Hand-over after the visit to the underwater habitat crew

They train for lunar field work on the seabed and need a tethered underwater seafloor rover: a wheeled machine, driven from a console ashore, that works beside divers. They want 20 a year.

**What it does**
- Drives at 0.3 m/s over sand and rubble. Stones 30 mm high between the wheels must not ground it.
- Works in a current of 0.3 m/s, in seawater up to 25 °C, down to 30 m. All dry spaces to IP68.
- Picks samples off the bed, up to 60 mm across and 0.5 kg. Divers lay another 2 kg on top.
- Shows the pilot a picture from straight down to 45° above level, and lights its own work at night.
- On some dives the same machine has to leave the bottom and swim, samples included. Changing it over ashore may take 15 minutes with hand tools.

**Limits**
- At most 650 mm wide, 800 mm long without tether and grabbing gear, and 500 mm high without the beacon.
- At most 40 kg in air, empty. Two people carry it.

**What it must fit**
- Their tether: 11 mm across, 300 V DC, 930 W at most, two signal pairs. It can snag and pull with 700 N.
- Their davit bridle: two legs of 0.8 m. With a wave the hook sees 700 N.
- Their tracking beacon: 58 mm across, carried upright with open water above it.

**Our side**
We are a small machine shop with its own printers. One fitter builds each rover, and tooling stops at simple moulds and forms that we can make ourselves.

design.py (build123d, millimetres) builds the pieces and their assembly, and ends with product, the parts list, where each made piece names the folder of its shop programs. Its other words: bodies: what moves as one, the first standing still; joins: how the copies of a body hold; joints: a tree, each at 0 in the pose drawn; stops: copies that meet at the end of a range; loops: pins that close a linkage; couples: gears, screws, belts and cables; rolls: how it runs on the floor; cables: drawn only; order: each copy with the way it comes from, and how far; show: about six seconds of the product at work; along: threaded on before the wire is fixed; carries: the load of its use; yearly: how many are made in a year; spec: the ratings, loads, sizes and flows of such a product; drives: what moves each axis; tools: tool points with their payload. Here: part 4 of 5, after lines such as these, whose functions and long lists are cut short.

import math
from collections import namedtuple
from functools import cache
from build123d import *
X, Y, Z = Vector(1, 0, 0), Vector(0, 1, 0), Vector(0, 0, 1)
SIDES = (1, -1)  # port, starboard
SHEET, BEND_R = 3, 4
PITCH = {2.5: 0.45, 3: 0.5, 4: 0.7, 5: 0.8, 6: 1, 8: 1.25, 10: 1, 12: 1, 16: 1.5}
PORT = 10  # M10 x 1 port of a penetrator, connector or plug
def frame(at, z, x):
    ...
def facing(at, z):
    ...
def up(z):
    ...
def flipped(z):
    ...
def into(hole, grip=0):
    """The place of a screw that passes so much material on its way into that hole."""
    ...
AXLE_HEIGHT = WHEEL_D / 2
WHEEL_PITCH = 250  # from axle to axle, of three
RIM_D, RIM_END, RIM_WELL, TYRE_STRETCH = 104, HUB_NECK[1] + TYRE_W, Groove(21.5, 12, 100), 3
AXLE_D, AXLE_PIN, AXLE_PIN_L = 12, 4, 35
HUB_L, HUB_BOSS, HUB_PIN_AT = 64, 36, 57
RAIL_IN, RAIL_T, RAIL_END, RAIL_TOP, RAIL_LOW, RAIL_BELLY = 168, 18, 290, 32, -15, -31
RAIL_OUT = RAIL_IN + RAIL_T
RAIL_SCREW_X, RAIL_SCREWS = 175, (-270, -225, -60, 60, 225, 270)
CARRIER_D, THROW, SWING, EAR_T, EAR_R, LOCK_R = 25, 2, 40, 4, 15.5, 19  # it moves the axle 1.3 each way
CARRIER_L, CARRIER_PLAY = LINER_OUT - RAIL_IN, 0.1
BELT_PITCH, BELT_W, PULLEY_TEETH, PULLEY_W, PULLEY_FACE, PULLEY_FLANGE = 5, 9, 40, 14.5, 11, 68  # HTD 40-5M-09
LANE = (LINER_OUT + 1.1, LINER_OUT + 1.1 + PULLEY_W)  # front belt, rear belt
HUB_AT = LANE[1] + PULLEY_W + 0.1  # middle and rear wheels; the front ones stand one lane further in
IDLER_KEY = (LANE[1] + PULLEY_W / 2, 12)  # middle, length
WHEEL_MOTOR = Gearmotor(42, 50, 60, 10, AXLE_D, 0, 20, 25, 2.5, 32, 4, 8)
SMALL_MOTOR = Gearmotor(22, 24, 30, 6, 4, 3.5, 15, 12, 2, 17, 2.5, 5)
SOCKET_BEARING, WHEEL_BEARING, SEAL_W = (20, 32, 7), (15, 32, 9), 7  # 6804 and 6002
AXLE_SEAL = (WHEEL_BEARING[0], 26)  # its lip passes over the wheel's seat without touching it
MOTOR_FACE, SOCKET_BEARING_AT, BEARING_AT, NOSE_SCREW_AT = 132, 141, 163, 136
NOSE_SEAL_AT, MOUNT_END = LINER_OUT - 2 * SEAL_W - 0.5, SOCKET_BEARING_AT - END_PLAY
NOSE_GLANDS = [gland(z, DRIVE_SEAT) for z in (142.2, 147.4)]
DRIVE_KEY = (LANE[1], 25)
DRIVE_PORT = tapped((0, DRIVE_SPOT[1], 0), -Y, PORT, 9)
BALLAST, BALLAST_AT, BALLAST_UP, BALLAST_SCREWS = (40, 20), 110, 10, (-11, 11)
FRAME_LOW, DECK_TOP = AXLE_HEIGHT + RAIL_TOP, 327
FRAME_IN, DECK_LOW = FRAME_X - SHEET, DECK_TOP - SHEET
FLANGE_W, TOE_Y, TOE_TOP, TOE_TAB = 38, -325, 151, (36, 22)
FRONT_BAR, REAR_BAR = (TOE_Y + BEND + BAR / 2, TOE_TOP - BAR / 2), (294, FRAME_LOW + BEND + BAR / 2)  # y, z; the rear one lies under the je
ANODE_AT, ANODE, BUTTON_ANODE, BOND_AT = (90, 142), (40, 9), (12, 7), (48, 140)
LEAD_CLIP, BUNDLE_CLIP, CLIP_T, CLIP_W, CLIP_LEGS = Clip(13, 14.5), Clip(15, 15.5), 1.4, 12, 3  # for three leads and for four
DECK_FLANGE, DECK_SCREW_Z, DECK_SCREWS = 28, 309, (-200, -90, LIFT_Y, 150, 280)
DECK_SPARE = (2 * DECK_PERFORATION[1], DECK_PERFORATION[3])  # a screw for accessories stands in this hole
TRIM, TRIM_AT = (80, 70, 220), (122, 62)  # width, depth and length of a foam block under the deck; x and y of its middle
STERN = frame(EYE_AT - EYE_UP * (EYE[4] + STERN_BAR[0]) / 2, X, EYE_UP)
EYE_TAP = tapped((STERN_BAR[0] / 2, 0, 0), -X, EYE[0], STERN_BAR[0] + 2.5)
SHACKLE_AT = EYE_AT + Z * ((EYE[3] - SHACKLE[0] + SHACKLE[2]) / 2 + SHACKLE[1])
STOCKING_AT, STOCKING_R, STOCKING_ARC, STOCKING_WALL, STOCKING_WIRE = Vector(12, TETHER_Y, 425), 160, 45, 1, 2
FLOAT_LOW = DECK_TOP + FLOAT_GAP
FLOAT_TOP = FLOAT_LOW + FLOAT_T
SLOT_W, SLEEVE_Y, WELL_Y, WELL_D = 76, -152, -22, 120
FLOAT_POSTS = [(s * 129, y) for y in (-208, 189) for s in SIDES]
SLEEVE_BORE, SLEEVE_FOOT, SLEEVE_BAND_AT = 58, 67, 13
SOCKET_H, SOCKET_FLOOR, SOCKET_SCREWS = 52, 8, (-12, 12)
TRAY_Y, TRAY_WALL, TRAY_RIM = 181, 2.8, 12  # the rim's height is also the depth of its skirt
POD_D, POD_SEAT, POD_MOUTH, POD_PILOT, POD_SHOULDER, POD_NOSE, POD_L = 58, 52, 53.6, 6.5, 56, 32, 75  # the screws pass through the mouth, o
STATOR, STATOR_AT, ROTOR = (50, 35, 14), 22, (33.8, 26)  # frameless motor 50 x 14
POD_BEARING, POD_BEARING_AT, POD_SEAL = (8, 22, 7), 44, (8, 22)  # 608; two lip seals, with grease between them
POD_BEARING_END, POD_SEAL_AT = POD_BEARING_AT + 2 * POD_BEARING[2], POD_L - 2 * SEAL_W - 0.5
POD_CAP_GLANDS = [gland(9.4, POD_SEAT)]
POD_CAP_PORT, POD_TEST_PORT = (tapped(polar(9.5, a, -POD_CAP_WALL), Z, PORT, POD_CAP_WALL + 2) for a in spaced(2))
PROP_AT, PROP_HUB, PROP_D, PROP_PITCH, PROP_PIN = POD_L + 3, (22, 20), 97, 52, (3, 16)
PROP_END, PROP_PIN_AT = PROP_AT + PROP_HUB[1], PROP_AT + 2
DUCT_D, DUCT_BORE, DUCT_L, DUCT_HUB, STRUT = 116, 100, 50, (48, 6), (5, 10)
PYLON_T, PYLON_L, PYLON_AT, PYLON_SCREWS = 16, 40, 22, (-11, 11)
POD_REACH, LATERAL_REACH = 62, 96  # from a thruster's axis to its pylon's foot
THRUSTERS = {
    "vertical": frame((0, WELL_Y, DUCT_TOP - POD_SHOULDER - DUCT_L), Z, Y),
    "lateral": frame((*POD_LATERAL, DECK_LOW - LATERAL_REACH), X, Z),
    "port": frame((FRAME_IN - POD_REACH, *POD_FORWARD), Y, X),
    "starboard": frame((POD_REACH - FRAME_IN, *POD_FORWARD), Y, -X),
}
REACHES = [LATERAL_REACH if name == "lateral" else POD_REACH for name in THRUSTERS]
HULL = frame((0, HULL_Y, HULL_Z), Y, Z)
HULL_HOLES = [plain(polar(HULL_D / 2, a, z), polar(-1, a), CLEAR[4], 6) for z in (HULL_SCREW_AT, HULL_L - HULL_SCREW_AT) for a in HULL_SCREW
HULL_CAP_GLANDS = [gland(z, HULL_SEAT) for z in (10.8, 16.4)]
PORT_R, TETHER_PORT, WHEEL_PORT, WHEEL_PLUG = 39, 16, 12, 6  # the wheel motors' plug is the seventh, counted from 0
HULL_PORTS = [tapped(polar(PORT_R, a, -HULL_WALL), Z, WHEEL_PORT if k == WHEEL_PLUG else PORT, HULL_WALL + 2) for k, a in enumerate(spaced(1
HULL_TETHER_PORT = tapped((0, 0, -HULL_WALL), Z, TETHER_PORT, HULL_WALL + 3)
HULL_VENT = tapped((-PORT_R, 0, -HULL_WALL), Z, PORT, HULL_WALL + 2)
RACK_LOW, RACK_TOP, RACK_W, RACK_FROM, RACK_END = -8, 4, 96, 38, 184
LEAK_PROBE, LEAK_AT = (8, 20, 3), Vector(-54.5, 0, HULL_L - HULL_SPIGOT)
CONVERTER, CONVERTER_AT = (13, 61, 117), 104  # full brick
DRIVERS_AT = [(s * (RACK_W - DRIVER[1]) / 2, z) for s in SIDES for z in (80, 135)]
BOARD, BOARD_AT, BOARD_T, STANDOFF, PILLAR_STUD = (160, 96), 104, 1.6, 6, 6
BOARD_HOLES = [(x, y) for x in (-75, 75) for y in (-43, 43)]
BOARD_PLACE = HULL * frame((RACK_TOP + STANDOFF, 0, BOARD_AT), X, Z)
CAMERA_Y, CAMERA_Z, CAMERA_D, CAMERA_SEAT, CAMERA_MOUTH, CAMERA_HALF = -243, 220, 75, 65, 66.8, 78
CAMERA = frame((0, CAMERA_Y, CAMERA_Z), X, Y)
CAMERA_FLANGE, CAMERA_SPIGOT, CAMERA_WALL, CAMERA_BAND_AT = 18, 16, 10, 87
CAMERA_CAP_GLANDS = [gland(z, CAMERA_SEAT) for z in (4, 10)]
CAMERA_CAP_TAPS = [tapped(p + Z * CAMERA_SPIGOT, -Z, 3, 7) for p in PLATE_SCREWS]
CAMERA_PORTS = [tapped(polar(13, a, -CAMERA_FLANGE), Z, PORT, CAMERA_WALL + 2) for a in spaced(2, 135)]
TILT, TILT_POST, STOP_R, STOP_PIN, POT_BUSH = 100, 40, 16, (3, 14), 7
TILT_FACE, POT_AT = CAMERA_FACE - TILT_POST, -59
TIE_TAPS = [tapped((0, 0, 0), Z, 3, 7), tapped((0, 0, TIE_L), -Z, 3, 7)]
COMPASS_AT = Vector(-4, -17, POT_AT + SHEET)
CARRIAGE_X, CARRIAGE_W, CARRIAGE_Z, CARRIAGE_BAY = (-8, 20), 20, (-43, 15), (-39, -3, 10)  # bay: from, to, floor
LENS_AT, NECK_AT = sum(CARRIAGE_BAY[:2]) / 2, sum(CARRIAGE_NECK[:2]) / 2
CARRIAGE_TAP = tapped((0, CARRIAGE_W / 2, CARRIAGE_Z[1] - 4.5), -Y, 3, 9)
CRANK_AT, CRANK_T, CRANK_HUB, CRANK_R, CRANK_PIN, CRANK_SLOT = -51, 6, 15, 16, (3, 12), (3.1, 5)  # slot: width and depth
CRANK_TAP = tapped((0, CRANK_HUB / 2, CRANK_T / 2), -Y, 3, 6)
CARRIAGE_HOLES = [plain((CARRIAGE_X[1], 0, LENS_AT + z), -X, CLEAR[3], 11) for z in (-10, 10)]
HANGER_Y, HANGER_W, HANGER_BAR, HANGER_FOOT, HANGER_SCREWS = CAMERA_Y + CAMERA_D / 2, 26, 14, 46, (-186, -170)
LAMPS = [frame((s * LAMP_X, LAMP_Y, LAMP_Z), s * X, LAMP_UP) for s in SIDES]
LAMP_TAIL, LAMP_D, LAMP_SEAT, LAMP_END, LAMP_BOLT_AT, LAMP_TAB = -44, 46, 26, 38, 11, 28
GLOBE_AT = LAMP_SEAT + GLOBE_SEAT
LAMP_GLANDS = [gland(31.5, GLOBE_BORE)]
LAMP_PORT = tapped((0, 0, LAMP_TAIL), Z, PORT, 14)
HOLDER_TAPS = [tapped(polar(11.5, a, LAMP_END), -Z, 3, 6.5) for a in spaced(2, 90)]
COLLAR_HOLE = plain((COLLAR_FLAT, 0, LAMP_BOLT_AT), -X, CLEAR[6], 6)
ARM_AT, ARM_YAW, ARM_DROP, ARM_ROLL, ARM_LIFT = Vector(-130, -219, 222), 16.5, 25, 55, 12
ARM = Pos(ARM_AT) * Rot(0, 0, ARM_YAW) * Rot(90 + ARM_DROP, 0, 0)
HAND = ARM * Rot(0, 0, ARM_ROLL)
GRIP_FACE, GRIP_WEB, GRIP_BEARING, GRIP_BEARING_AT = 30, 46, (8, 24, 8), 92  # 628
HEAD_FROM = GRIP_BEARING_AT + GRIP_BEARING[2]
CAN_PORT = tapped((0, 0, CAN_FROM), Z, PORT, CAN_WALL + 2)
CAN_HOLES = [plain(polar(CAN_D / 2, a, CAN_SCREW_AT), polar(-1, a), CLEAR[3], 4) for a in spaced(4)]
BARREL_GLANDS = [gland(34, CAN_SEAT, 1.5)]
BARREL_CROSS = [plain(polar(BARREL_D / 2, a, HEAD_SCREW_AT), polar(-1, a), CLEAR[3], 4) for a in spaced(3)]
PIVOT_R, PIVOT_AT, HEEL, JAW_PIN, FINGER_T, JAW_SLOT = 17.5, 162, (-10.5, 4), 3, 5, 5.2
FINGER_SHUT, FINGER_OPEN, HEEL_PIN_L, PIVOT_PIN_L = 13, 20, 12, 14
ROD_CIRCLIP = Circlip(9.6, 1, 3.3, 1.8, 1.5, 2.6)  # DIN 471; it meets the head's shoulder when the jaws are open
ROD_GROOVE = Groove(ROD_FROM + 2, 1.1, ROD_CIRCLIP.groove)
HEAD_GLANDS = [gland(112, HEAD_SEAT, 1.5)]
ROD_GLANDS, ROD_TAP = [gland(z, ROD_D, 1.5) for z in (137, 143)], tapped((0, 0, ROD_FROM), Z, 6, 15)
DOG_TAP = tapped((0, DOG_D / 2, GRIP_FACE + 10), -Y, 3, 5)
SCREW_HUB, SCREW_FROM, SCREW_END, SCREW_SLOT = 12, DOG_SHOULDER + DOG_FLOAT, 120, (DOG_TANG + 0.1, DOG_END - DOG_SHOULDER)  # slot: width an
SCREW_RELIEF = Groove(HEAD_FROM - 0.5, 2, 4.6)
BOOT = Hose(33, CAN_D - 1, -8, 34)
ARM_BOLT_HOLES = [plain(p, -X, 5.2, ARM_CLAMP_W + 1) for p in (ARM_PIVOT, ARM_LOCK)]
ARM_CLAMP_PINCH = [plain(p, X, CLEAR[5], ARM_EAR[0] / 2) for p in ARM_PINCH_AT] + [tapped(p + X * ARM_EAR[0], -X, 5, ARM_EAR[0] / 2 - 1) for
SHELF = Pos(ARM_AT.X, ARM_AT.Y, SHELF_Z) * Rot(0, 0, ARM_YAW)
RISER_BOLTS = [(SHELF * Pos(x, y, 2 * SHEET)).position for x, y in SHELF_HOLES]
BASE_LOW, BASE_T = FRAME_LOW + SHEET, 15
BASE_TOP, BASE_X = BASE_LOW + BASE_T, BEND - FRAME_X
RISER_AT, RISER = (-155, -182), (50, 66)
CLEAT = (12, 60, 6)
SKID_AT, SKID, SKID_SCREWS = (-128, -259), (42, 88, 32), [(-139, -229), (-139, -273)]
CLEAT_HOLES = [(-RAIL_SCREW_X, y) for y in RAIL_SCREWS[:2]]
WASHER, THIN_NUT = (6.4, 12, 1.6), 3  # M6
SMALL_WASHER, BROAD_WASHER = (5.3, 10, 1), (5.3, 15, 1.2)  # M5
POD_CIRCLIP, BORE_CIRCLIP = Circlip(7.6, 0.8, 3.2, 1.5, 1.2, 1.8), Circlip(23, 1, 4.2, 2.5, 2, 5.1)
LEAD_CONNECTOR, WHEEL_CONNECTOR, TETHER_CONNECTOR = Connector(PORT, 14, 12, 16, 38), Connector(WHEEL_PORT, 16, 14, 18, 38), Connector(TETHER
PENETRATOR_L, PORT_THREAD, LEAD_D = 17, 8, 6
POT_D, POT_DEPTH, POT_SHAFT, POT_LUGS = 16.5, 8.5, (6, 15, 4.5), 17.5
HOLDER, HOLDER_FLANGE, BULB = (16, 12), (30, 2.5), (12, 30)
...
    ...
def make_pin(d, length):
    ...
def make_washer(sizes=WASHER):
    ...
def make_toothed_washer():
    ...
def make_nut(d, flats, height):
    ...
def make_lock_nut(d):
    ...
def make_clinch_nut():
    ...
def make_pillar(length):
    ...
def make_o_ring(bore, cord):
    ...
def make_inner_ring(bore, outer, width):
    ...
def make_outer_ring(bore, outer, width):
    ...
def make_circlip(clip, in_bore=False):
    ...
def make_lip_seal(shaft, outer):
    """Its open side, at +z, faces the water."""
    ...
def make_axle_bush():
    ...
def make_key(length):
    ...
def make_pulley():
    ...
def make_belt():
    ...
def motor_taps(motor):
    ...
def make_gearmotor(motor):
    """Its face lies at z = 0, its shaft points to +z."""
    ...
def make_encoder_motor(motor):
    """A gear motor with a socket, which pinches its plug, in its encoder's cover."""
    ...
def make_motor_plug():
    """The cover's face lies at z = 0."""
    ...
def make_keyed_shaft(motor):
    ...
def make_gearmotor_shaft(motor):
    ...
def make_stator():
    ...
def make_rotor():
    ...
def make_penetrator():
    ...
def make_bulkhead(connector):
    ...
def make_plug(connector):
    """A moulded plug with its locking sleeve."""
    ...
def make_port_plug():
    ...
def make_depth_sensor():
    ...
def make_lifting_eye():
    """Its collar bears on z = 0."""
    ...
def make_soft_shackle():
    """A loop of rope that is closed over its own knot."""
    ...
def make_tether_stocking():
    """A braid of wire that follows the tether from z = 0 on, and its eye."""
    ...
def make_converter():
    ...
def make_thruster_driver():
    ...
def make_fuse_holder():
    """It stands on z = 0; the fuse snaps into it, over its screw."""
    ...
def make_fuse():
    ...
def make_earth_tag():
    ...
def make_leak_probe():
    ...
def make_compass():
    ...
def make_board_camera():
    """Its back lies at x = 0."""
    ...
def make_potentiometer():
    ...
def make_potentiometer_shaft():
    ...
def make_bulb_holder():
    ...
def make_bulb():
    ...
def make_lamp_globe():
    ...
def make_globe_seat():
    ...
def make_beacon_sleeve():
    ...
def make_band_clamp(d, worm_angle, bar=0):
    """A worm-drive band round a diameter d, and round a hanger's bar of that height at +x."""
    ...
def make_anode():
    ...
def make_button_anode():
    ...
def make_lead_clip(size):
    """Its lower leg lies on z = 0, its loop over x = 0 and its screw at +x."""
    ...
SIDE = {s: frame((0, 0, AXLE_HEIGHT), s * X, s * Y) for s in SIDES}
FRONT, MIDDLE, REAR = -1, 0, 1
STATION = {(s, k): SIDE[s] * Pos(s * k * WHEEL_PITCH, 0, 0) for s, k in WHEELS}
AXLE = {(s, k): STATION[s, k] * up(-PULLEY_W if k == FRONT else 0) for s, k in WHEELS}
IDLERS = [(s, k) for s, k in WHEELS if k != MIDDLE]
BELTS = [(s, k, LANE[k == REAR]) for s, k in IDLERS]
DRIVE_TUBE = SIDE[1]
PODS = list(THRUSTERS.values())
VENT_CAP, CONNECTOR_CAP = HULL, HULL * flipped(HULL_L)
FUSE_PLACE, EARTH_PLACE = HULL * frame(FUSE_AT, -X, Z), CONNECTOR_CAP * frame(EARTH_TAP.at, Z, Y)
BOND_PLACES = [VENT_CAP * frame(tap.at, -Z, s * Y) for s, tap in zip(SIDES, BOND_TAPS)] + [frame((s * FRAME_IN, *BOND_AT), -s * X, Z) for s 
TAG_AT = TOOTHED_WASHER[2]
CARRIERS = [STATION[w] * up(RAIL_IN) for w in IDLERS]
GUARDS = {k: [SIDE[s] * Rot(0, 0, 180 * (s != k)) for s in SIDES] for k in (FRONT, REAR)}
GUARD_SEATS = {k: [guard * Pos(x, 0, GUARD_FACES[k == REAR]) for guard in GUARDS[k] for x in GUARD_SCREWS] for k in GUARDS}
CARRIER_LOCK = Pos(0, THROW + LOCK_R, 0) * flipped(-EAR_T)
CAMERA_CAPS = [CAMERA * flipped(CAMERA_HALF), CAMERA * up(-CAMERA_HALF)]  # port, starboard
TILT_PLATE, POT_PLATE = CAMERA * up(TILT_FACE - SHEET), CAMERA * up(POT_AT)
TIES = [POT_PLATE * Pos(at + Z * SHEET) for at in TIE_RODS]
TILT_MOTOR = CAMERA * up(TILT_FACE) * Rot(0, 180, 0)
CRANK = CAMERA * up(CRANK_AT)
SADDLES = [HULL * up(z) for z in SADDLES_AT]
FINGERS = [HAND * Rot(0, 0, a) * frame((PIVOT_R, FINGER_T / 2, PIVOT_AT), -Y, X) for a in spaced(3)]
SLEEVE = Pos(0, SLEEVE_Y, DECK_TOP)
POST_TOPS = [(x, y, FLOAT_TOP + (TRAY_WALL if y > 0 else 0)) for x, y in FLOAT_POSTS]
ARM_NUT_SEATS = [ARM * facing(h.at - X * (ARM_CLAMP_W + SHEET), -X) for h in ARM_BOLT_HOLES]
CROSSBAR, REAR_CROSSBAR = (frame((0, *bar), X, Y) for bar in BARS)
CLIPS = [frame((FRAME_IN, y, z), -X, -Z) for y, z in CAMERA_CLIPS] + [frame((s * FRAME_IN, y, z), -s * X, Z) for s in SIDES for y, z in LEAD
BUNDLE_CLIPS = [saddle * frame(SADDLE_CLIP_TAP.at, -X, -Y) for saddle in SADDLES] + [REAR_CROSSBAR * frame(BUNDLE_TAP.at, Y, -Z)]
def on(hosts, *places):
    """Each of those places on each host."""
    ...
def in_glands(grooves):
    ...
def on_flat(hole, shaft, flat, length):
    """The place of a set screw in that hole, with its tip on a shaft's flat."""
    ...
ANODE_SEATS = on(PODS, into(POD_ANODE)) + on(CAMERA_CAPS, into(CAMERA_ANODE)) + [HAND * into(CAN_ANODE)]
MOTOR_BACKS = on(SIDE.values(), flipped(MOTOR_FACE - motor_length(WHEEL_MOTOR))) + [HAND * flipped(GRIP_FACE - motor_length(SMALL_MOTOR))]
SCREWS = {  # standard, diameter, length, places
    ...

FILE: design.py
    "Board screw": ("ISO7380", 3, 6, [BOARD_PLACE * Pos(x, y, BOARD_T) for x, y in BOARD_HOLES]),
    "Plate screw": ("ISO7380", 3, 8, [CAMERA_CAPS[0] * into(h, TILT_POST + SHEET) for h in CAMERA_CAP_TAPS]),
    "Tie screw, nylon patch": ("ISO7380", 3, 8, [tie * into(h, SHEET) for h in TIE_TAPS for tie in TIES]),
    "Tilt motor screw, nylon patch": ("ISO4762", 2.5, 6, on([TILT_MOTOR], *[into(h, SHEET) for h in motor_taps(SMALL_MOTOR)])),
    "Carriage set screw": ("ISO4026", 3, 8, [CAMERA * on_flat(CARRIAGE_TAP, SMALL_MOTOR.shaft, SMALL_MOTOR.flat, 8)]),
    "Crank set screw, nylon patch": ("ISO4026", 3, 6, [CRANK * on_flat(CRANK_TAP, POT_SHAFT[0], POT_SHAFT[2], 6)]),
    "Camera screw": ("ISO7380", 3, 16, on([CAMERA], *[into(h) for h in CARRIAGE_HOLES])),
    "Lamp bolt, nylon patch": ("ISO4017", 6, 16, on(LAMPS, into(COLLAR_HOLE, SHEET))),
    "Holder screw": ("ISO7380", 3, 8, on(LAMPS, *[into(h, HOLDER_FLANGE[1]) for h in HOLDER_TAPS])),
    "Gripper motor screw, thread lock": ("ISO4762", 2.5, 20, on([HAND * up(GRIP_FACE)], *[into(h, GRIP_WEB - GRIP_FACE) for h in motor_taps(SMALL_MOTOR)])),
    "Dog set screw, thread lock": ("ISO4026", 3, 4, [HAND * on_flat(DOG_TAP, SMALL_MOTOR.shaft, SMALL_MOTOR.flat, 4)]),
    "Head screw, thread lock": ("ISO7380", 3, 5, on([HAND], *[into(h) for h in BARREL_CROSS])),
    "Can screw, thread lock": ("ISO7380", 3, 5, on([HAND], *[into(h) for h in CAN_HOLES])),
    "Arm pinch screw, nylon patch": ("ISO7380", 5, 30, on([ARM], *[into(h) for h in ARM_CLAMP_PINCH[:2]])),
    "Arm bolt": ("ISO4762", 5, 55, on([ARM], *[into(h, SHEET + SMALL_WASHER[2]) for h in ARM_BOLT_HOLES])),
    "Cleat screw, thread lock": ("ISO7380", 5, 35, [Pos(x, y, BASE_TOP + CLEAT[2]) for x, y in CLEAT_HOLES]),
    "Skid screw": ("ISO7380", 5, 30, [Pos(x, y, BASE_TOP) for x, y in SKID_SCREWS]),
    "Riser bolt, nylon patch": ("ISO4762", 5, 75, [Pos(p) for p in RISER_BOLTS]),
}

O_RINGS = {  # bore, cord, places
    "Nose O-ring": (45.5, 2.62, on(SIDE.values(), *in_glands(NOSE_GLANDS))),
    "Thruster O-ring": (47.5, 2.62, on(PODS, *in_glands(POD_CAP_GLANDS))),
    "Housing O-ring": (116.5, 2.62, on([VENT_CAP, CONNECTOR_CAP], *in_glands(HULL_CAP_GLANDS))),
    "Camera O-ring": (60.5, 2.62, on(CAMERA_CAPS, *in_glands(CAMERA_CAP_GLANDS))),
    "Lamp O-ring": (30.5, 2.62, on(LAMPS, *in_glands(LAMP_GLANDS))),
    "Gripper O-ring": (21.5, 1.5, on([HAND], *in_glands(BARREL_GLANDS + HEAD_GLANDS))),
    "Rod O-ring": (7.5, 1.5, on([HAND], *in_glands(ROD_GLANDS))),
}

PLACES = {
    # frame, float and tray
    "Port frame": [Location()],
    "Starboard frame": [Location()],
    "Deck": [Location()],
    "Crossbar": [CROSSBAR],
    "Rear crossbar": [REAR_CROSSBAR],
    "Stern bar": [STERN],
    "Bumper strip": [Pos(0, FRONT_BAR[0], TOE_TOP)],
    "Ballast bar": [frame((0, s * BALLAST_AT, AXLE_HEIGHT + BALLAST_UP), X, Y) for s in SIDES],
    "Anode": [facing((s * FRAME_IN, *ANODE_AT), -s * X) for s in SIDES],
    "Button anode": ANODE_SEATS,
    "Bonding nut": on(BOND_PLACES[2:], up(TAG_AT + RING_T)),
    "Accessory nut": [facing((*DECK_SPARE, DECK_LOW), -Z)],
    "Lead clip": on(CLIPS, Pos(LEAD_CLIP.reach, 0, 0) * Rot(0, 0, 180)),
    "Bundle clip": on(BUNDLE_CLIPS, Pos(BUNDLE_CLIP.reach, 0, 0) * Rot(0, 0, 180)),
    "Clip nut": on(CLIPS, up(CLIP_LEGS)),
    "Deck nut": [facing((s * (FRAME_IN - SHEET), y, DECK_SCREW_Z), -s * X) for s in SIDES for y in DECK_SCREWS] + [facing((x, SLEEVE_Y, DECK_LOW), -Z) for x in SOCKET_SCREWS],
    "Hanger nut": [facing((x, y, DECK_LOW - SHEET), -Z) for x, y in DECK_CLEAR[2] + DECK_CLEAR[3]],
    "Float": [up(FLOAT_LOW)],
    "Trim float": [frame((s * TRIM_AT[0], TRIM_AT[1], DECK_LOW - TRIM[1] / 2), Y, X) for s in SIDES],
    "Float post": [Pos(x, y, DECK_TOP) for x, y in FLOAT_POSTS],
    "Float washer": [Pos(p) for p in POST_TOPS],
    "Tray": [Pos(0, TRAY_Y, FLOAT_TOP)],
    "Sleeve socket": [SLEEVE],
    "Beacon sleeve": [SLEEVE],
    "Sleeve band clamp": [SLEEVE * up(SLEEVE_BAND_AT)],
    "Lifting eye": [STERN * frame(EYE_TAP.at, X, Y)],
    "Soft shackle": [Pos(SHACKLE_AT)],
    "Tether stocking": [Pos(STOCKING_AT)],
    # running gear
    "Wheel rail": on(SIDE.values(), up(RAIL_IN)),
    "Axle carrier": CARRIERS,
    "Carrier washer": on(CARRIERS, CARRIER_LOCK),
    "Axle bush": on(CARRIERS, flipped(-EAR_T), up(CARRIER_L)),
    "Guard liner": on(SIDE.values(), up(RAIL_OUT)),
    "Front guard": GUARDS[FRONT],
    "Rear guard": GUARDS[REAR],
    "Guard washer": GUARD_SEATS[FRONT] + GUARD_SEATS[REAR],
    "Drive tube": [DRIVE_TUBE],
    "Drive nose": list(SIDE.values()),
    "Motor mount": list(SIDE.values()),
    "Wheel motor": on(SIDE.values(), up(MOTOR_FACE)),
    "Drive axle": list(SIDE.values()),
    "Motor plug": MOTOR_BACKS,
    "Socket bearing": on(SIDE.values(), up(SOCKET_BEARING_AT)),
    "Axle bearing": on(SIDE.values(), up(BEARING_AT)),
    "Axle seal": on(SIDE.values(), up(NOSE_SEAL_AT), up(NOSE_SEAL_AT + SEAL_W)),
    "Drive key": on(SIDE.values(), up(DRIVE_KEY[0])),
    "Front axle": [AXLE[s, FRONT] for s in SIDES],
    "Idler axle": [AXLE[s, REAR] for s in SIDES],
    "Idler key": [AXLE[w] * up(IDLER_KEY[0]) for w in IDLERS],
    "Axle spacer": [STATION[s, REAR] * up(LANE[0]) for s in SIDES],
    "Drive pulley": [SIDE[s] * up(lane) for s, k, lane in BELTS],
    "Idler pulley": [STATION[s, k] * up(lane) for s, k, lane in BELTS],
    "Wheel belt": [SIDE[s] * Pos(s * k * WHEEL_PITCH / 2, 0, lane + PULLEY_W / 2) for s, k, lane in BELTS],
    "Wheel hub": on(AXLE.values(), up(HUB_AT)),
    "Tyre": on(AXLE.values(), up(HUB_AT + RIM_WELL.z + RIM_WELL.width / 2)),
    "Wheel pin": on(AXLE.values(), facing((0, AXLE_PIN_L / 2, HUB_AT + HUB_PIN_AT), -Y)),
    # thrusters
    "Thruster": PODS,
    "Thruster motor": on(PODS, up(STATOR_AT)),
    "Thruster bearing": on(PODS, up(POD_BEARING_AT), up(POD_BEARING_AT + POD_BEARING[2])),
    "Thruster bore circlip": on(PODS, up(POD_BEARING_AT - BORE_CIRCLIP.t)),
    "Thruster shaft circlip": on(PODS, up(POD_BEARING_END)),
    "Thruster seal": on(PODS, up(POD_SEAL_AT), up(POD_SEAL_AT + SEAL_W)),
    "Duct": on(PODS, up(POD_SHOULDER)),
    "Duct grille": on(PODS, up(POD_SHOULDER + DUCT_L)),
    "Right propeller": on(PODS[:3], up(PROP_AT)),
    "Left propeller": on(PODS[3:], up(PROP_AT)),
    "Propeller pin": on(PODS, facing((PROP_PIN[1] / 2, 0, PROP_PIN_AT), -X)),
    "Propeller washer": on(PODS, up(PROP_END)),
    "Propeller nut": on(PODS, up(PROP_END + WASHER[2])),
    "Thruster pylon": [pod for pod, reach in zip(PODS, REACHES) if reach == POD_REACH],
    "Lateral pylon": [THRUSTERS["lateral"]],
    "Thruster band clamp": on(PODS, up(PYLON_AT)),
    "Thruster bracket": [Location()],
    # cable ports: thrusters, lamps, drive tube, camera, gripper
    "Penetrator": on(PODS, into(POD_CAP_PORT)) + on(LAMPS, into(LAMP_PORT)) + [DRIVE_TUBE * into(DRIVE_PORT), CAMERA_CAPS[0] * into(CAMERA_PORTS[0]), HAND * into(CAN_PORT)],
    "Lead connector": on([CONNECTOR_CAP], *[into(h) for h in HULL_PORTS[1:] if h.tap == PORT]) + [CAMERA_CAPS[0] * into(CAMERA_PORTS[1])],
    "Wheel connector": [CONNECTOR_CAP * into(HULL_PORTS[WHEEL_PLUG])],
    "Tether connector": [CONNECTOR_CAP * into(HULL_TETHER_PORT)],
    "Depth sensor": [CONNECTOR_CAP * into(HULL_PORTS[0])],
    "Port plug": [VENT_CAP * into(HULL_VENT)] + on(CAMERA_CAPS[1:], *[into(h) for h in CAMERA_PORTS]) + on(PODS, into(POD_TEST_PORT)),
    # electronics
    "Saddle": SADDLES,
    "Electronics tube": [HULL],
    "Vent cap": [VENT_CAP],
    "Connector cap": [CONNECTOR_CAP],
    "Board rack": [HULL],
    "Board standoff": [BOARD_PLACE * Pos(x, y, -STANDOFF) for x, y in BOARD_HOLES],
    "Control board": [BOARD_PLACE],
    "Power converter": [HULL * Pos(RACK_LOW, 0, CONVERTER_AT)],
    "Thruster driver": [HULL * Pos(RACK_LOW, y, z) for y, z in DRIVERS_AT],
    "Fuse holder": [FUSE_PLACE],
    "Tether fuse": [FUSE_PLACE * facing((0, 0, FUSE_SEAT), Y)],
    "Earth tag": on([EARTH_PLACE, *BOND_PLACES], up(TAG_AT)),
    "Toothed washer": [EARTH_PLACE, *BOND_PLACES] + on([HULL], *[into(h) for h in HULL_HOLES]),
    "Leak probe": [HULL * Pos(LEAK_AT)],
    # camera and lamps
    "Camera": [CAMERA],
    "Camera cap": CAMERA_CAPS,
    "Tilt post": [CAMERA_CAPS[0] * into(h) for h in CAMERA_CAP_TAPS],
    "Tilt plate": [TILT_PLATE],
    "Tie rod": TIES,
    "Tilt motor": [TILT_MOTOR],
    "Potentiometer": [POT_PLATE],
    "Potentiometer nut": [POT_PLATE * up(SHEET)],
    "Sensor crank": [CRANK],
    "Crank pin": [CRANK * Pos(CRANK_R, 0, 0)],
    "Compass": [CAMERA * Pos(COMPASS_AT)],
    "Board camera": [CAMERA * Pos(CARRIAGE_BAY[2], 0, LENS_AT)],
    "Stop pin": [CAMERA * Pos(STOP_R, 0, TILT_FACE - STOP_PIN[1])],
    "Camera hanger": [Pos(s * CAMERA_BAND_AT, 0, 0) for s in SIDES],
    "Camera band clamp": [CAMERA * up(s * CAMERA_BAND_AT) for s in SIDES],
    "Lamp": LAMPS,
    "Bulb holder": on(LAMPS, up(LAMP_END)),
    "Halogen bulb": on(LAMPS, up(LAMP_END + HOLDER[1])),
    "Globe seat": on(LAMPS, up(LAMP_SEAT)),
    "Lamp globe": on(LAMPS, up(GLOBE_AT)),
    # gripper
    "Gripper": [HAND],
    "Gripper motor": [HAND * up(GRIP_FACE)],
    "Screw bearing": [HAND * up(GRIP_BEARING_AT)],
    "Screw washer": [HAND * up(HEAD_FROM)],
    "Screw nut, thread lock": [HAND * up(HEAD_FROM + WASHER[2])],
    "Rod circlip": [HAND * up(ROD_GROOVE.z)],
    "Finger": FINGERS,
    "Pivot pin": on(FINGERS, up((FINGER_T - PIVOT_PIN_L) / 2)),
    "Heel pin": on(FINGERS, Pos(*HEEL, (FINGER_T - HEEL_PIN_L) / 2)),
    "Gripper clamp": [ARM],
    "Gripper bracket": [SHELF],
    "Gripper cheek": [SHELF],
    "Arm washer": on([ARM], *[into(h, SHEET) for h in ARM_BOLT_HOLES]) + ARM_NUT_SEATS,
    "Arm nut": on(ARM_NUT_SEATS, up(SMALL_WASHER[2])),
    "Gripper base": [up(BASE_LOW)],
    "Gripper riser": [Pos(*RISER_AT, BASE_TOP)],
    "Base cleat": [Pos(-RAIL_SCREW_X, sum(RAIL_SCREWS[:2]) / 2, BASE_TOP)],
    "Skid block": [Pos(*SKID_AT, BASE_LOW - SKID[2])],
}
PLACES |= {name: sizes[-1] for name, sizes in (SCREWS | O_RINGS).items()}


def screw(name):
    return make_screw(*SCREWS[name][:3])


def o_ring(name):
    return make_o_ring(*O_RINGS[name][:2])


if __name__ == "__main__":
    assembly = Compound(children=[
        *[place * make_port_frame() for place in PLACES["Port frame"]],  # Port frame
        *[place * make_starboard_frame() for place in PLACES["Starboard frame"]],  # Starboard frame
        *[place * make_deck() for place in PLACES["Deck"]],  # Deck
        *[place * make_crossbar() for place in PLACES["Crossbar"]],  # Crossbar
        *[place * make_rear_crossbar() for place in PLACES["Rear crossbar"]],  # Rear crossbar
        *[place * make_stern_bar() for place in PLACES["Stern bar"]],  # Stern bar
        *[place * make_bumper_strip() for place in PLACES["Bumper strip"]],  # Bumper strip
        *[place * make_ballast_bar() for place in PLACES["Ballast bar"]],  # Ballast bar
        *[place * make_anode() for place in PLACES["Anode"]],  # Anode
        *[place * make_button_anode() for place in PLACES["Button anode"]],  # Button anode
        *[place * make_lock_nut(4) for place in PLACES["Bonding nut"]],  # Bonding nut
        *[place * make_lock_nut(4) for place in PLACES["Accessory nut"]],  # Accessory nut
        *[place * make_lead_clip(LEAD_CLIP) for place in PLACES["Lead clip"]],  # Lead clip
        *[place * make_lead_clip(BUNDLE_CLIP) for place in PLACES["Bundle clip"]],  # Bundle clip
        *[place * make_lock_nut(5) for place in PLACES["Clip nut"]],  # Clip nut
        *[place * make_clinch_nut() for place in PLACES["Deck nut"]],  # Deck nut
        *[place * make_clinch_nut() for place in PLACES["Hanger nut"]],  # Hanger nut
        *[place * make_float() for place in PLACES["Float"]],  # Float
        *[place * make_trim_float() for place in PLACES["Trim float"]],  # Trim float
        *[place * make_float_post() for place in PLACES["Float post"]],  # Float post
        *[place * make_washer(BROAD_WASHER) for place in PLACES["Float washer"]],  # Float washer
        *[place * make_tray() for place in PLACES["Tray"]],  # Tray
        *[place * make_sleeve_socket() for place in PLACES["Sleeve socket"]],  # Sleeve socket
        *[place * make_beacon_sleeve() for place in PLACES["Beacon sleeve"]],  # Beacon sleeve
        *[place * make_band_clamp(SLEEVE_FOOT, 270) for place in PLACES["Sleeve band clamp"]],  # Sleeve band clamp
        *[place * make_lifting_eye() for place in PLACES["Lifting eye"]],  # Lifting eye
        *[place * make_soft_shackle() for place in PLACES["Soft shackle"]],  # Soft shackle
        *[place * make_tether_stocking() for place in PLACES["Tether stocking"]],  # Tether stocking
        *[place * make_wheel_rail() for place in PLACES["Wheel rail"]],  # Wheel rail
        *[place * make_axle_carrier() for place in PLACES["Axle carrier"]],  # Axle carrier
        *[place * make_washer(SMALL_WASHER) for place in PLACES["Carrier washer"]],  # Carrier washer
        *[place * make_axle_bush() for place in PLACES["Axle bush"]],  # Axle bush
        *[place * make_drive_tube() for place in PLACES["Drive tube"]],  # Drive tube
        *[place * make_drive_nose() for place in PLACES["Drive nose"]],  # Drive nose
        *[place * make_motor_mount() for place in PLACES["Motor mount"]],  # Motor mount
        *[place * make_encoder_motor(WHEEL_MOTOR) for place in PLACES["Wheel motor"]],  # Wheel motor
        *[place * make_keyed_shaft(WHEEL_MOTOR) for place in PLACES["Wheel motor"]],  # Wheel motor shaft
        *[place * make_motor_plug() for place in PLACES["Motor plug"]],  # Motor plug
        *[place * make_drive_axle() for place in PLACES["Drive axle"]],  # Drive axle
        *[place * make_outer_ring(*SOCKET_BEARING) for place in PLACES["Socket bearing"]],  # Socket bearing outer ring
        *[place * make_inner_ring(*SOCKET_BEARING) for place in PLACES["Socket bearing"]],  # Socket bearing inner ring
        *[place * make_outer_ring(*WHEEL_BEARING) for place in PLACES["Axle bearing"]],  # Axle bearing outer ring
        *[place * make_inner_ring(*WHEEL_BEARING) for place in PLACES["Axle bearing"]],  # Axle bearing inner ring
        *[place * make_lip_seal(*AXLE_SEAL) for place in PLACES["Axle seal"]],  # Axle seal
        *[place * make_key(DRIVE_KEY[1]) for place in PLACES["Drive key"]],  # Drive key
        *[place * make_front_axle() for place in PLACES["Front axle"]],  # Front axle
        *[place * make_idler_axle() for place in PLACES["Idler axle"]],  # Idler axle
        *[place * make_key(IDLER_KEY[1]) for place in PLACES["Idler key"]],  # Idler key
        *[place * make_axle_spacer() for place in PLACES["Axle spacer"]],  # Axle spacer
        *[place * make_pulley() for place in PLACES["Drive pulley"]],  # Drive pulley
        *[place * make_pulley() for place in PLACES["Idler pulley"]],  # Idler pulley
        *[place * make_belt() for place in PLACES["Wheel belt"]],  # Wheel belt
        *[place * make_guard_liner() for place in PLACES["Guard liner"]],  # Guard liner
        *[place * make_front_guard() for place in PLACES["Front guard"]],  # Front guard
        *[place * make_rear_guard() for place in PLACES["Rear guard"]],  # Rear guard
        *[place * make_washer(SMALL_WASHER) for place in PLACES["Guard washer"]],  # Guard washer
        *[place * make_wheel_hub() for place in PLACES["Wheel hub"]],  # Wheel hub
        *[place * make_tyre() for place in PLACES["Tyre"]],  # Tyre
        *[place * make_pin(AXLE_PIN, AXLE_PIN_L) for place in PLACES["Wheel pin"]],  # Wheel pin
        *[place * make_thruster_housing() for place in PLACES["Thruster"]],  # Thruster housing
        *[place * make_thruster_cap() for place in PLACES["Thruster"]],  # Thruster cap
        *[place * make_thruster_shaft() for place in PLACES["Thruster"]],  # Thruster shaft
        *[place * make_stator() for place in PLACES["Thruster motor"]],  # Thruster stator
        *[place * make_rotor() for place in PLACES["Thruster motor"]],  # Thruster rotor
        *[place * make_outer_ring(*POD_BEARING) for place in PLACES["Thruster bearing"]],  # Thruster bearing outer ring
        *[place * make_inner_ring(*POD_BEARING) for place in PLACES["Thruster bearing"]],  # Thruster bearing inner ring
        *[place * make_circlip(BORE_CIRCLIP, in_bore=True) for place in PLACES["Thruster bore circlip"]],  # Thruster bore circlip
        *[place * make_circlip(POD_CIRCLIP) for place in PLACES["Thruster shaft circlip"]],  # Thruster shaft circlip
        *[place * make_lip_seal(*POD_SEAL) for place in PLACES["Thruster seal"]],  # Thruster seal
        *[place * make_duct_grille() for place in PLACES["Duct grille"]],  # Duct grille
        *[place * make_duct() for place in PLACES["Duct"]],  # Duct

        *[place * make_right_propeller() for place in PLACES["Right propeller"]],  # Right propeller
        *[place * make_left_propeller() for place in PLACES["Left propeller"]],  # Left propeller
        *[place * make_pin(*PROP_PIN) for place in PLACES["Propeller pin"]],  # Propeller pin
        *[place * make_washer() for place in PLACES["Propeller washer"]],  # Propeller washer
        *[place * make_lock_nut(6) for place in PLACES["Propeller nut"]],  # Propeller nut
        *[place * make_thruster_pylon() for place in PLACES["Thruster pylon"]],  # Thruster pylon
        *[place * make_lateral_pylon() for place in PLACES["Lateral pylon"]],  # Lateral pylon
        *[place * make_band_clamp(POD_D, 180, PYLON_T) for place in PLACES["Thruster band clamp"]],  # Thruster band clamp
        *[place * make_thruster_bracket() for place in PLACES["Thruster bracket"]],  # Thruster bracket
        *[place * make_penetrator() for place in PLACES["Penetrator"]],  # Penetrator
        *[place * make_bulkhead(LEAD_CONNECTOR) for place in PLACES["Lead connector"]],  # Lead socket
        *[place * make_plug(LEAD_CONNECTOR) for place in PLACES["Lead connector"]],  # Lead plug
        *[place * make_bulkhead(WHEEL_CONNECTOR) for place in PLACES["Wheel connector"]],  # Wheel socket
        *[place * make_plug(WHEEL_CONNECTOR) for place in PLACES["Wheel connector"]],  # Wheel plug
        *[place * make_bulkhead(TETHER_CONNECTOR) for place in PLACES["Tether connector"]],  # Tether socket
        *[place * make_plug(TETHER_CONNECTOR) for place in PLACES["Tether connector"]],  # Tether plug
        *[place * make_depth_sensor() for place in PLACES["Depth sensor"]],  # Depth sensor
        *[place * make_port_plug() for place in PLACES["Port plug"]],  # Port plug
        *[place * make_saddle() for place in PLACES["Saddle"]],  # Saddle
        *[place * make_electronics_tube() for place in PLACES["Electronics tube"]],  # Electronics tube
        *[place * make_vent_cap() for place in PLACES["Vent cap"]],  # Vent cap
        *[place * make_connector_cap() for place in PLACES["Connector cap"]],  # Connector cap
        *[place * make_board_rack() for place in PLACES["Board rack"]],  # Board rack
        *[place * make_pillar(STANDOFF) for place in PLACES["Board standoff"]],  # Board standoff
        *[place * make_control_board() for place in PLACES["Control board"]],  # Control board
        *[place * make_converter() for place in PLACES["Power converter"]],  # Power converter
        *[place * make_thruster_driver() for place in PLACES["Thruster driver"]],  # Thruster driver
        *[place * make_fuse_holder() for place in PLACES["Fuse holder"]],  # Fuse holder
        *[place * make_fuse() for place in PLACES["Tether fuse"]],  # Tether fuse
        *[place * make_earth_tag() for place in PLACES["Earth tag"]],  # Earth tag
        *[place * make_toothed_washer() for place in PLACES["Toothed washer"]],  # Toothed washer
        *[place * make_leak_probe() for place in PLACES["Leak probe"]],  # Leak probe
        *[place * make_camera_tube() for place in PLACES["Camera"]],  # Camera tube
        *[place * make_camera_shade() for place in PLACES["Camera"]],  # Camera shade
        *[place * make_camera_carriage() for place in PLACES["Camera"]],  # Camera carriage
        *[place * make_camera_cap() for place in PLACES["Camera cap"]],  # Camera cap
        *[place * make_pillar(TILT_POST) for place in PLACES["Tilt post"]],  # Tilt post
        *[place * make_tilt_plate() for place in PLACES["Tilt plate"]],  # Tilt plate
        *[place * make_tie_rod() for place in PLACES["Tie rod"]],  # Tie rod
        *[place * make_gearmotor(SMALL_MOTOR) for place in PLACES["Tilt motor"]],  # Tilt motor
        *[place * make_gearmotor_shaft(SMALL_MOTOR) for place in PLACES["Tilt motor"]],  # Tilt motor shaft
        *[place * make_potentiometer_plate() for place in PLACES["Potentiometer"]],  # Potentiometer plate
        *[place * make_potentiometer() for place in PLACES["Potentiometer"]],  # Potentiometer
        *[place * make_potentiometer_shaft() for place in PLACES["Potentiometer"]],  # Potentiometer shaft
        *[place * make_nut(POT_BUSH, 10, 2) for place in PLACES["Potentiometer nut"]],  # Potentiometer nut
        *[place * make_sensor_crank() for place in PLACES["Sensor crank"]],  # Sensor crank
        *[place * make_pin(*CRANK_PIN) for place in PLACES["Crank pin"]],  # Crank pin
        *[place * make_compass() for place in PLACES["Compass"]],  # Compass
        *[place * make_board_camera() for place in PLACES["Board camera"]],  # Board camera
        *[place * make_pin(*STOP_PIN) for place in PLACES["Stop pin"]],  # Stop pin
        *[place * make_camera_hanger() for place in PLACES["Camera hanger"]],  # Camera hanger
        *[place * make_band_clamp(CAMERA_D, 255, HANGER_BAR) for place in PLACES["Camera band clamp"]],  # Camera band clamp
        *[place * make_lamp_body() for place in PLACES["Lamp"]],  # Lamp body
        *[place * make_lamp_collar() for place in PLACES["Lamp"]],  # Lamp collar
        *[place * make_bulb_holder() for place in PLACES["Bulb holder"]],  # Bulb holder
        *[place * make_bulb() for place in PLACES["Halogen bulb"]],  # Halogen bulb
        *[place * make_globe_seat() for place in PLACES["Globe seat"]],  # Globe seat
        *[place * make_lamp_globe() for place in PLACES["Lamp globe"]],  # Lamp globe
        *[place * make_gripper_can() for place in PLACES["Gripper"]],  # Gripper can
        *[place * make_gripper_barrel() for place in PLACES["Gripper"]],  # Gripper barrel
        *[place * make_gripper_head() for place in PLACES["Gripper"]],  # Gripper head
        *[place * make_gripper_boot() for place in PLACES["Gripper"]],  # Gripper boot
        *[place * make_motor_dog() for place in PLACES["Gripper"]],  # Motor dog
        *[place * make_lead_screw() for place in PLACES["Gripper"]],  # Lead screw
        *[place * make_push_rod() for place in PLACES["Gripper"]],  # Push rod
        *[place * make_circlip(ROD_CIRCLIP) for place in PLACES["Rod circlip"]],  # Rod circlip
        *[place * make_band_clamp(BOOT.d, 180 - ARM_ROLL) for place in PLACES["Gripper"]],  # Gripper band clamp
        *[place * make_encoder_motor(SMALL_MOTOR) for place in PLACES["Gripper motor"]],  # Gripper motor
        *[place * make_gearmotor_shaft(SMALL_MOTOR) for place in PLACES["Gripper motor"]],  # Gripper motor shaft
        *[place * make_outer_ring(*GRIP_BEARING) for place in PLACES["Screw bearing"]],  # Screw bearing outer ring
        *[place * make_inner_ring(*GRIP_BEARING) for place in PLACES["Screw bearing"]],  # Screw bearing inner ring
        *[place * make_washer() for place in PLACES["Screw washer"]],  # Screw washer
        *[place * make_nut(6, 10, THIN_NUT) for place in PLACES["Screw nut, thread lock"]],  # Screw nut, thread lock
        *[place * make_finger() for place in PLACES["Finger"]],  # Finger
        *[place * make_pin(JAW_PIN, PIVOT_PIN_L) for place in PLACES["Pivot pin"]],  # Pivot pin
        *[place * make_pin(JAW_PIN, HEEL_PIN_L) for place in PLACES["Heel pin"]],  # Heel pin
        *[place * make_gripper_clamp() for place in PLACES["Gripper clamp"]],  # Gripper clamp
        *[place * make_gripper_bracket() for place in PLACES["Gripper bracket"]],  # Gripper bracket
        *[place * make_gripper_cheek() for place in PLACES["Gripper cheek"]],  # Gripper cheek
        *[place * make_washer(SMALL_WASHER) for place in PLACES["Arm washer"]],  # Arm washer
        *[place * make_lock_nut(5) for place in PLACES["Arm nut"]],  # Arm nut
        *[place * make_gripper_base() for place in PLACES["Gripper base"]],  # Gripper base
        *[place * make_gripper_riser() for place in PLACES["Gripper riser"]],  # Gripper riser
        *[place * make_base_cleat() for place in PLACES["Base cleat"]],  # Base cleat
        *[place * make_skid_block() for place in PLACES["Skid block"]],  # Skid block
        *[place * o_ring("Nose O-ring") for place in PLACES["Nose O-ring"]],  # Nose O-ring
        *[place * o_ring("Thruster O-ring") for place in PLACES["Thruster O-ring"]],  # Thruster O-ring
        *[place * o_ring("Housing O-ring") for place in PLACES["Housing O-ring"]],  # Housing O-ring
        *[place * o_ring("Camera O-ring") for place in PLACES["Camera O-ring"]],  # Camera O-ring
        *[place * o_ring("Lamp O-ring") for place in PLACES["Lamp O-ring"]],  # Lamp O-ring
        *[place * o_ring("Gripper O-ring") for place in PLACES["Gripper O-ring"]],  # Gripper O-ring
        *[place * o_ring("Rod O-ring") for place in PLACES["Rod O-ring"]],  # Rod O-ring
        *[place * screw("Crossbar screw, thread lock") for place in PLACES["Crossbar screw, thread lock"]],  # Crossbar screw, thread lock
        *[place * screw("Stern screw, thread lock") for place in PLACES["Stern screw, thread lock"]],  # Stern screw, thread lock
        *[place * screw("Rail screw, thread lock") for place in PLACES["Rail screw, thread lock"]],  # Rail screw, thread lock
        *[place * screw("Rail bolt, thread lock") for place in PLACES["Rail bolt, thread lock"]],  # Rail bolt, thread lock
        *[place * screw("Ballast bolt, nylon patch") for place in PLACES["Ballast bolt, nylon patch"]],  # Ballast bolt, nylon patch
        *[place * screw("Carrier screw, nylon patch") for place in PLACES["Carrier screw, nylon patch"]],  # Carrier screw, nylon patch
        *[place * screw("Front guard screw, nylon patch") for place in PLACES["Front guard screw, nylon patch"]],  # Front guard screw, nylon patch
        *[place * screw("Rear guard screw, nylon patch") for place in PLACES["Rear guard screw, nylon patch"]],  # Rear guard screw, nylon patch
        *[place * screw("Anode screw, thread lock") for place in PLACES["Anode screw, thread lock"]],  # Anode screw, thread lock
        *[place * screw("Button anode screw") for place in PLACES["Button anode screw"]],  # Button anode screw
        *[place * screw("Bonding screw") for place in PLACES["Bonding screw"]],  # Bonding screw
        *[place * screw("Accessory screw") for place in PLACES["Accessory screw"]],  # Accessory screw
        *[place * screw("Clip screw") for place in PLACES["Clip screw"]],  # Clip screw
        *[place * screw("Bundle screw, nylon patch") for place in PLACES["Bundle screw, nylon patch"]],  # Bundle screw, nylon patch
        *[place * screw("Deck screw, thread lock") for place in PLACES["Deck screw, thread lock"]],  # Deck screw, thread lock
        *[place * screw("Hanger screw, thread lock") for place in PLACES["Hanger screw, thread lock"]],  # Hanger screw, thread lock
        *[place * screw("Socket screw, nylon patch") for place in PLACES["Socket screw, nylon patch"]],  # Socket screw, nylon patch
        *[place * screw("Post screw, thread lock") for place in PLACES["Post screw, thread lock"]],  # Post screw, thread lock
        *[place * screw("Float screw, nylon patch") for place in PLACES["Float screw, nylon patch"]],  # Float screw, nylon patch
        *[place * screw("Wheel motor screw, thread lock") for place in PLACES["Wheel motor screw, thread lock"]],  # Wheel motor screw, thread lock
        *[place * screw("Mount screw") for place in PLACES["Mount screw"]],  # Mount screw
        *[place * screw("Thruster cap screw, thread lock") for place in PLACES["Thruster cap screw, thread lock"]],  # Thruster cap screw, thread lock
        *[place * screw("Duct screw, nylon patch") for place in PLACES["Duct screw, nylon patch"]],  # Duct screw, nylon patch
        *[place * screw("Grille screw, nylon patch") for place in PLACES["Grille screw, nylon patch"]],  # Grille screw, nylon patch
        *[place * screw("Pinch screw, nylon patch") for place in PLACES["Pinch screw, nylon patch"]],  # Pinch screw, nylon patch
        *[place * screw("Foot screw, nylon patch") for place in PLACES["Foot screw, nylon patch"]],  # Foot screw, nylon patch
        *[place * screw("Housing screw, nylon patch") for place in PLACES["Housing screw, nylon patch"]],  # Housing screw, nylon patch
        *[place * screw("Rack screw, thread lock") for place in PLACES["Rack screw, thread lock"]],  # Rack screw, thread lock
        *[place * screw("Fuse holder screw") for place in PLACES["Fuse holder screw"]],  # Fuse holder screw
        *[place * screw("Earth screw") for place in PLACES["Earth screw"]],  # Earth screw
        *[place * screw("Converter screw") for place in PLACES["Converter screw"]],  # Converter screw
        *[place * screw("Board screw") for place in PLACES["Board screw"]],  # Board screw
        *[place * screw("Plate screw") for place in PLACES["Plate screw"]],  # Plate screw
        *[place * screw("Tie screw, nylon patch") for place in PLACES["Tie screw, nylon patch"]],  # Tie screw, nylon patch
        *[place * screw("Tilt motor screw, nylon patch") for place in PLACES["Tilt motor screw, nylon patch"]],  # Tilt motor screw, nylon patch
        *[place * screw("Carriage set screw") for place in PLACES["Carriage set screw"]],  # Carriage set screw
        *[place * screw("Crank set screw, nylon patch") for place in PLACES["Crank set screw, nylon patch"]],  # Crank set screw, nylon patch
        *[place * screw("Camera screw") for place in PLACES["Camera screw"]],  # Camera screw
        *[place * screw("Lamp bolt, nylon patch") for place in PLACES["Lamp bolt, nylon patch"]],  # Lamp bolt, nylon patch
        *[place * screw("Holder screw") for place in PLACES["Holder screw"]],  # Holder screw
        *[place * screw("Gripper motor screw, thread lock") for place in PLACES["Gripper motor screw, thread lock"]],  # Gripper motor screw, thread lock
        *[place * screw("Dog set screw, thread lock") for place in PLACES["Dog set screw, thread lock"]],  # Dog set screw, thread lock
        *[place * screw("Head screw, thread lock") for place in PLACES["Head screw, thread lock"]],  # Head screw, thread lock
        *[place * screw("Can screw, thread lock") for place in PLACES["Can screw, thread lock"]],  # Can screw, thread lock
        *[place * screw("Arm pinch screw, nylon patch") for place in PLACES["Arm pinch screw, nylon patch"]],  # Arm pinch screw, nylon patch
        *[place * screw("Arm bolt") for place in PLACES["Arm bolt"]],  # Arm bolt
        *[place * screw("Cleat screw, thread lock") for place in PLACES["Cleat screw, thread lock"]],  # Cleat screw, thread lock
        *[place * screw("Skid screw") for place in PLACES["Skid screw"]],  # Skid screw
        *[place * screw("Riser bolt, nylon patch") for place in PLACES["Riser bolt, nylon patch"]],  # Riser bolt, nylon patch
    ])


# ---------------------------------------------------------------- bill of pieces

GREY, BLACK, STAINLESS, RUBBER = "#c9cccb paint", "black anodised", "stainless steel", "black rubber"
BLACK_PLASTIC, GREY_PLASTIC, YELLOW_PLASTIC = "#1b1c1e plastic", "#9c9f9d plastic", "#f3dc14 plastic"
SHEET_ALLOY, BAR_ALLOY, MARINE_STEEL, ACETAL = "aluminium 5052-H32", "aluminium 6061-T6", "stainless steel 316", "acetal (POM)"
MADE = [  # material, finish, pieces
    (SHEET_ALLOY, GREY, ["Port frame", "Starboard frame", "Deck", "Thruster bracket", "Camera hanger", "Gripper bracket", "Gripper cheek"]),
    (BAR_ALLOY, GREY, ["Crossbar", "Rear crossbar", "Stern bar"]),
    (BAR_ALLOY, "aluminium", ["Motor mount", "Board rack"]),
    (BAR_ALLOY, BLACK, ["Wheel rail", "Axle carrier", "Drive tube", "Drive nose", "Thruster housing", "Thruster cap", "Electronics tube", "Vent cap", "Connector cap",
                        "Camera cap", "Lamp body", "Gripper can", "Gripper barrel", "Gripper head", "Finger", "Float post", "Tie rod"]),
    (MARINE_STEEL, STAINLESS, ["Ballast bar", "Drive axle", "Front axle", "Idler axle", "Thruster shaft", "Motor dog"]),
    (MARINE_STEEL, "blackened", ["Push rod"]),
    ("phosphor bronze", "bronze", ["Lead screw"]),
    (ACETAL, "#f1f1ec plastic", ["Wheel hub"]),
    (ACETAL, GREY_PLASTIC, ["Lamp collar", "Gripper clamp", "Skid block"]),
    (ACETAL, BLACK_PLASTIC, ["Sleeve socket", "Axle spacer", "Guard liner", "Thruster pylon", "Lateral pylon", "Saddle", "Camera carriage", "Tilt plate", "Sensor crank",
                             "Gripper base", "Gripper riser", "Base cleat"]),
    ("ASA", BLACK_PLASTIC, ["Duct", "Duct grille", "Right propeller", "Left propeller", "Front guard", "Rear guard"]),
    ("HDPE", YELLOW_PLASTIC, ["Tray"]),
    ("foam", "#f0e830 paint", ["Float"]),  # rigid closed-cell polyurethane of 150 kg/m3
    ("foam", "#d8d0a8 plastic", ["Trim float"]),
    ("acrylic", "clear", ["Camera tube"]),
    ("acrylic", BLACK_PLASTIC, ["Potentiometer plate"]),
    ("rubber NR", RUBBER, ["Tyre"]),
    ("rubber CR", RUBBER, ["Bumper strip", "Camera shade", "Gripper boot"]),
    ("FR4", "green", ["Control board"]),
]


def rounded(vector):
    return [round(c, 12) + 0 for c in vector]


def thread(male, d, start, end, pitch=None):
    """A thread along z, or between two points."""
    start, end = (Z * p if isinstance(p, (int, float)) else p for p in (start, end))
    return {"male": male, "d": d, "pitch": pitch or PITCH[d], "from": rounded(start), "to": rounded(end)}


def female(holes):
    return [thread(False, h.tap, h.at, h.at + h.along * h.thread) for h in holes]


def bought(name, material, finish, grams=None, threads=None, **more):
    return {"bought": name, "material": material, "finish": finish} | ({"grams": grams} if grams else {}) | ({"threads": threads} if threads else {}) | more


def stainless(name):
    return bought(name, MARINE_STEEL, STAINLESS)


def grooved_pin(d, length):
    """The grooves on its middle third bite into a drilled hole; its ends are plain."""
    return stainless(f"centre-grooved pin ISO 8742 {d} x {length}, stainless")


def gearmotor(piece, name, motor, grams, shaft_grams):
    return {piece: bought(name, "steel and zinc", "steel", grams, female(motor_taps(motor))), piece + " shaft": bought(name, "steel C45", "steel", shaft_grams)}


def bearing(piece, name, material="bearing steel 100Cr6"):
    return {f"{piece} {ring} ring": bought(name, material, "steel") for ring in ("outer", "inner")}


def pillar(length, grams):
    threads = [thread(True, 3, -0.75, -PILLAR_STUD), thread(False, 3, length, length - min(PILLAR_STUD, length - 0.8))]
    return bought(f"brass pillar M3 x {length}, hexagon 5.5, with a {PILLAR_STUD} mm stud", "brass", "brass", grams, threads)


def connector(piece, name, size, grams):
    return {
        piece + " socket": bought(name, "brass and neoprene", "brass", grams, [thread(True, size.thread, -1.5, -PORT_THREAD), thread(True, size.body, 7, 15, 1)]),
        piece + " plug": bought(name, "neoprene and acetal", RUBBER, grams / 2, [thread(False, size.body, 7, 15, 1)]),
    }


PORT_STUD = [thread(True, PORT, -1.5, -PORT_THREAD)]
THRUSTER_MOTOR = "frameless torque motor 50 x 14, bore 26, 0.42 N m, wound for 24 V"
POTENTIOMETER = "rotary potentiometer 16 mm, 10k linear, D shaft 15, M7"
PULLEY = bought("timing pulley HTD 40-5M-09 without hub, 14.5 over its flanges, bore 12, keyway, hard anodised", BAR_ALLOY, "dark grey paint", 108)

PIECES = {name: {"folder": name.lower().replace(" ", "_"), "material": material, "finish": finish} for material, finish, names in MADE for name in names}
PIECES["Lead screw"]["threads"] = [thread(True, 6, SCREW_RELIEF.z + SCREW_RELIEF.width, SCREW_END)]
PIECES["Push rod"]["threads"] = female([ROD_TAP])
PIECES |= {name: stainless(f"{standard} M{d}x{length}") for name, (standard, d, length, places) in SCREWS.items()}
PIECES["Can screw, thread lock"]["finish"] = "blackened steel"
PIECES |= {name: bought(f"ORING {bore}x{cord}", "rubber NBR", RUBBER) for name, (bore, cord, places) in O_RINGS.items()}
PIECES |= {
    "Deck nut": stainless("CLINCH M5"),
    "Hanger nut": stainless("CLINCH M5"),
    "Float washer": stainless("broad washer ISO 7093 M5, 5.3 x 15 x 1.2"),
    "Propeller washer": stainless("ISO7089 M6"),
    "Screw washer": stainless("ISO7089 M6"),
    "Propeller nut": stainless("ISO7040 M6"),
    "Screw nut, thread lock": stainless("ISO4035 M6"),
    "Board standoff": pillar(STANDOFF, 1.4),
    "Wheel pin": grooved_pin(AXLE_PIN, AXLE_PIN_L),
    "Propeller pin": grooved_pin(*PROP_PIN),
    "Stop pin": stainless("half-length grooved pin ISO 8745 {} x {}, stainless".format(*STOP_PIN)),
    "Crank pin": stainless("half-length grooved pin ISO 8745 {} x {}, stainless".format(*CRANK_PIN)),
    "Pivot pin": grooved_pin(JAW_PIN, PIVOT_PIN_L),
    "Heel pin": grooved_pin(JAW_PIN, HEEL_PIN_L),
    "Drive key": stainless(f"parallel key DIN6885 A 4 x 4 x {DRIVE_KEY[1]}, stainless"),
    "Idler key": stainless(f"parallel key DIN6885 A 4 x 4 x {IDLER_KEY[1]}, stainless"),
    "Rod circlip": bought("shaft circlip DIN 471 10 x 1, groove 9.6 x 1.1, stainless", "stainless spring steel 301", STAINLESS, 0.34, flexible=True),
    "Thruster shaft circlip": bought("shaft circlip DIN 471 8 x 0.8, groove 7.6 x 0.9, stainless", "stainless spring steel 301", STAINLESS, 0.24, flexible=True),
    "Thruster bore circlip": bought("bore circlip DIN 472 22 x 1, groove 23 x 1.1, stainless", "stainless spring steel 301", STAINLESS, 1, flexible=True),
    "Axle seal": bought("rotary shaft seal 15 x 26 x 7, nbr, stainless spring, for 5 bar", "rubber NBR", RUBBER, 5.4),
    "Thruster seal": bought("rotary shaft seal 8 x 22 x 7, nbr, stainless spring, for 5 bar", "rubber NBR", RUBBER, 5.1),
    "Axle bush": bought("flanged plain bush 12 x 14 x 9, flange 20, plastic", "filled acetal with solid lubricant", "dark grey plastic", 0.77),
    "Drive pulley": PULLEY,
    "Idler pulley": PULLEY,
    "Wheel belt": bought("timing belt round-tooth 5 mm, HTD 5M, 9 wide, endless, 700 long, 140 teeth", "rubber", RUBBER, 22, flexible=True),
    **bearing("Socket bearing", "BEARING 6804"),
    **bearing("Axle bearing", "BEARING 6002"),
    **bearing("Thruster bearing", "deep groove ball bearing S608-2RS, 8 x 22 x 7, stainless", "stainless steel 420"),
    **bearing("Screw bearing", "deep groove ball bearing 628, 8 x 24 x 8"),
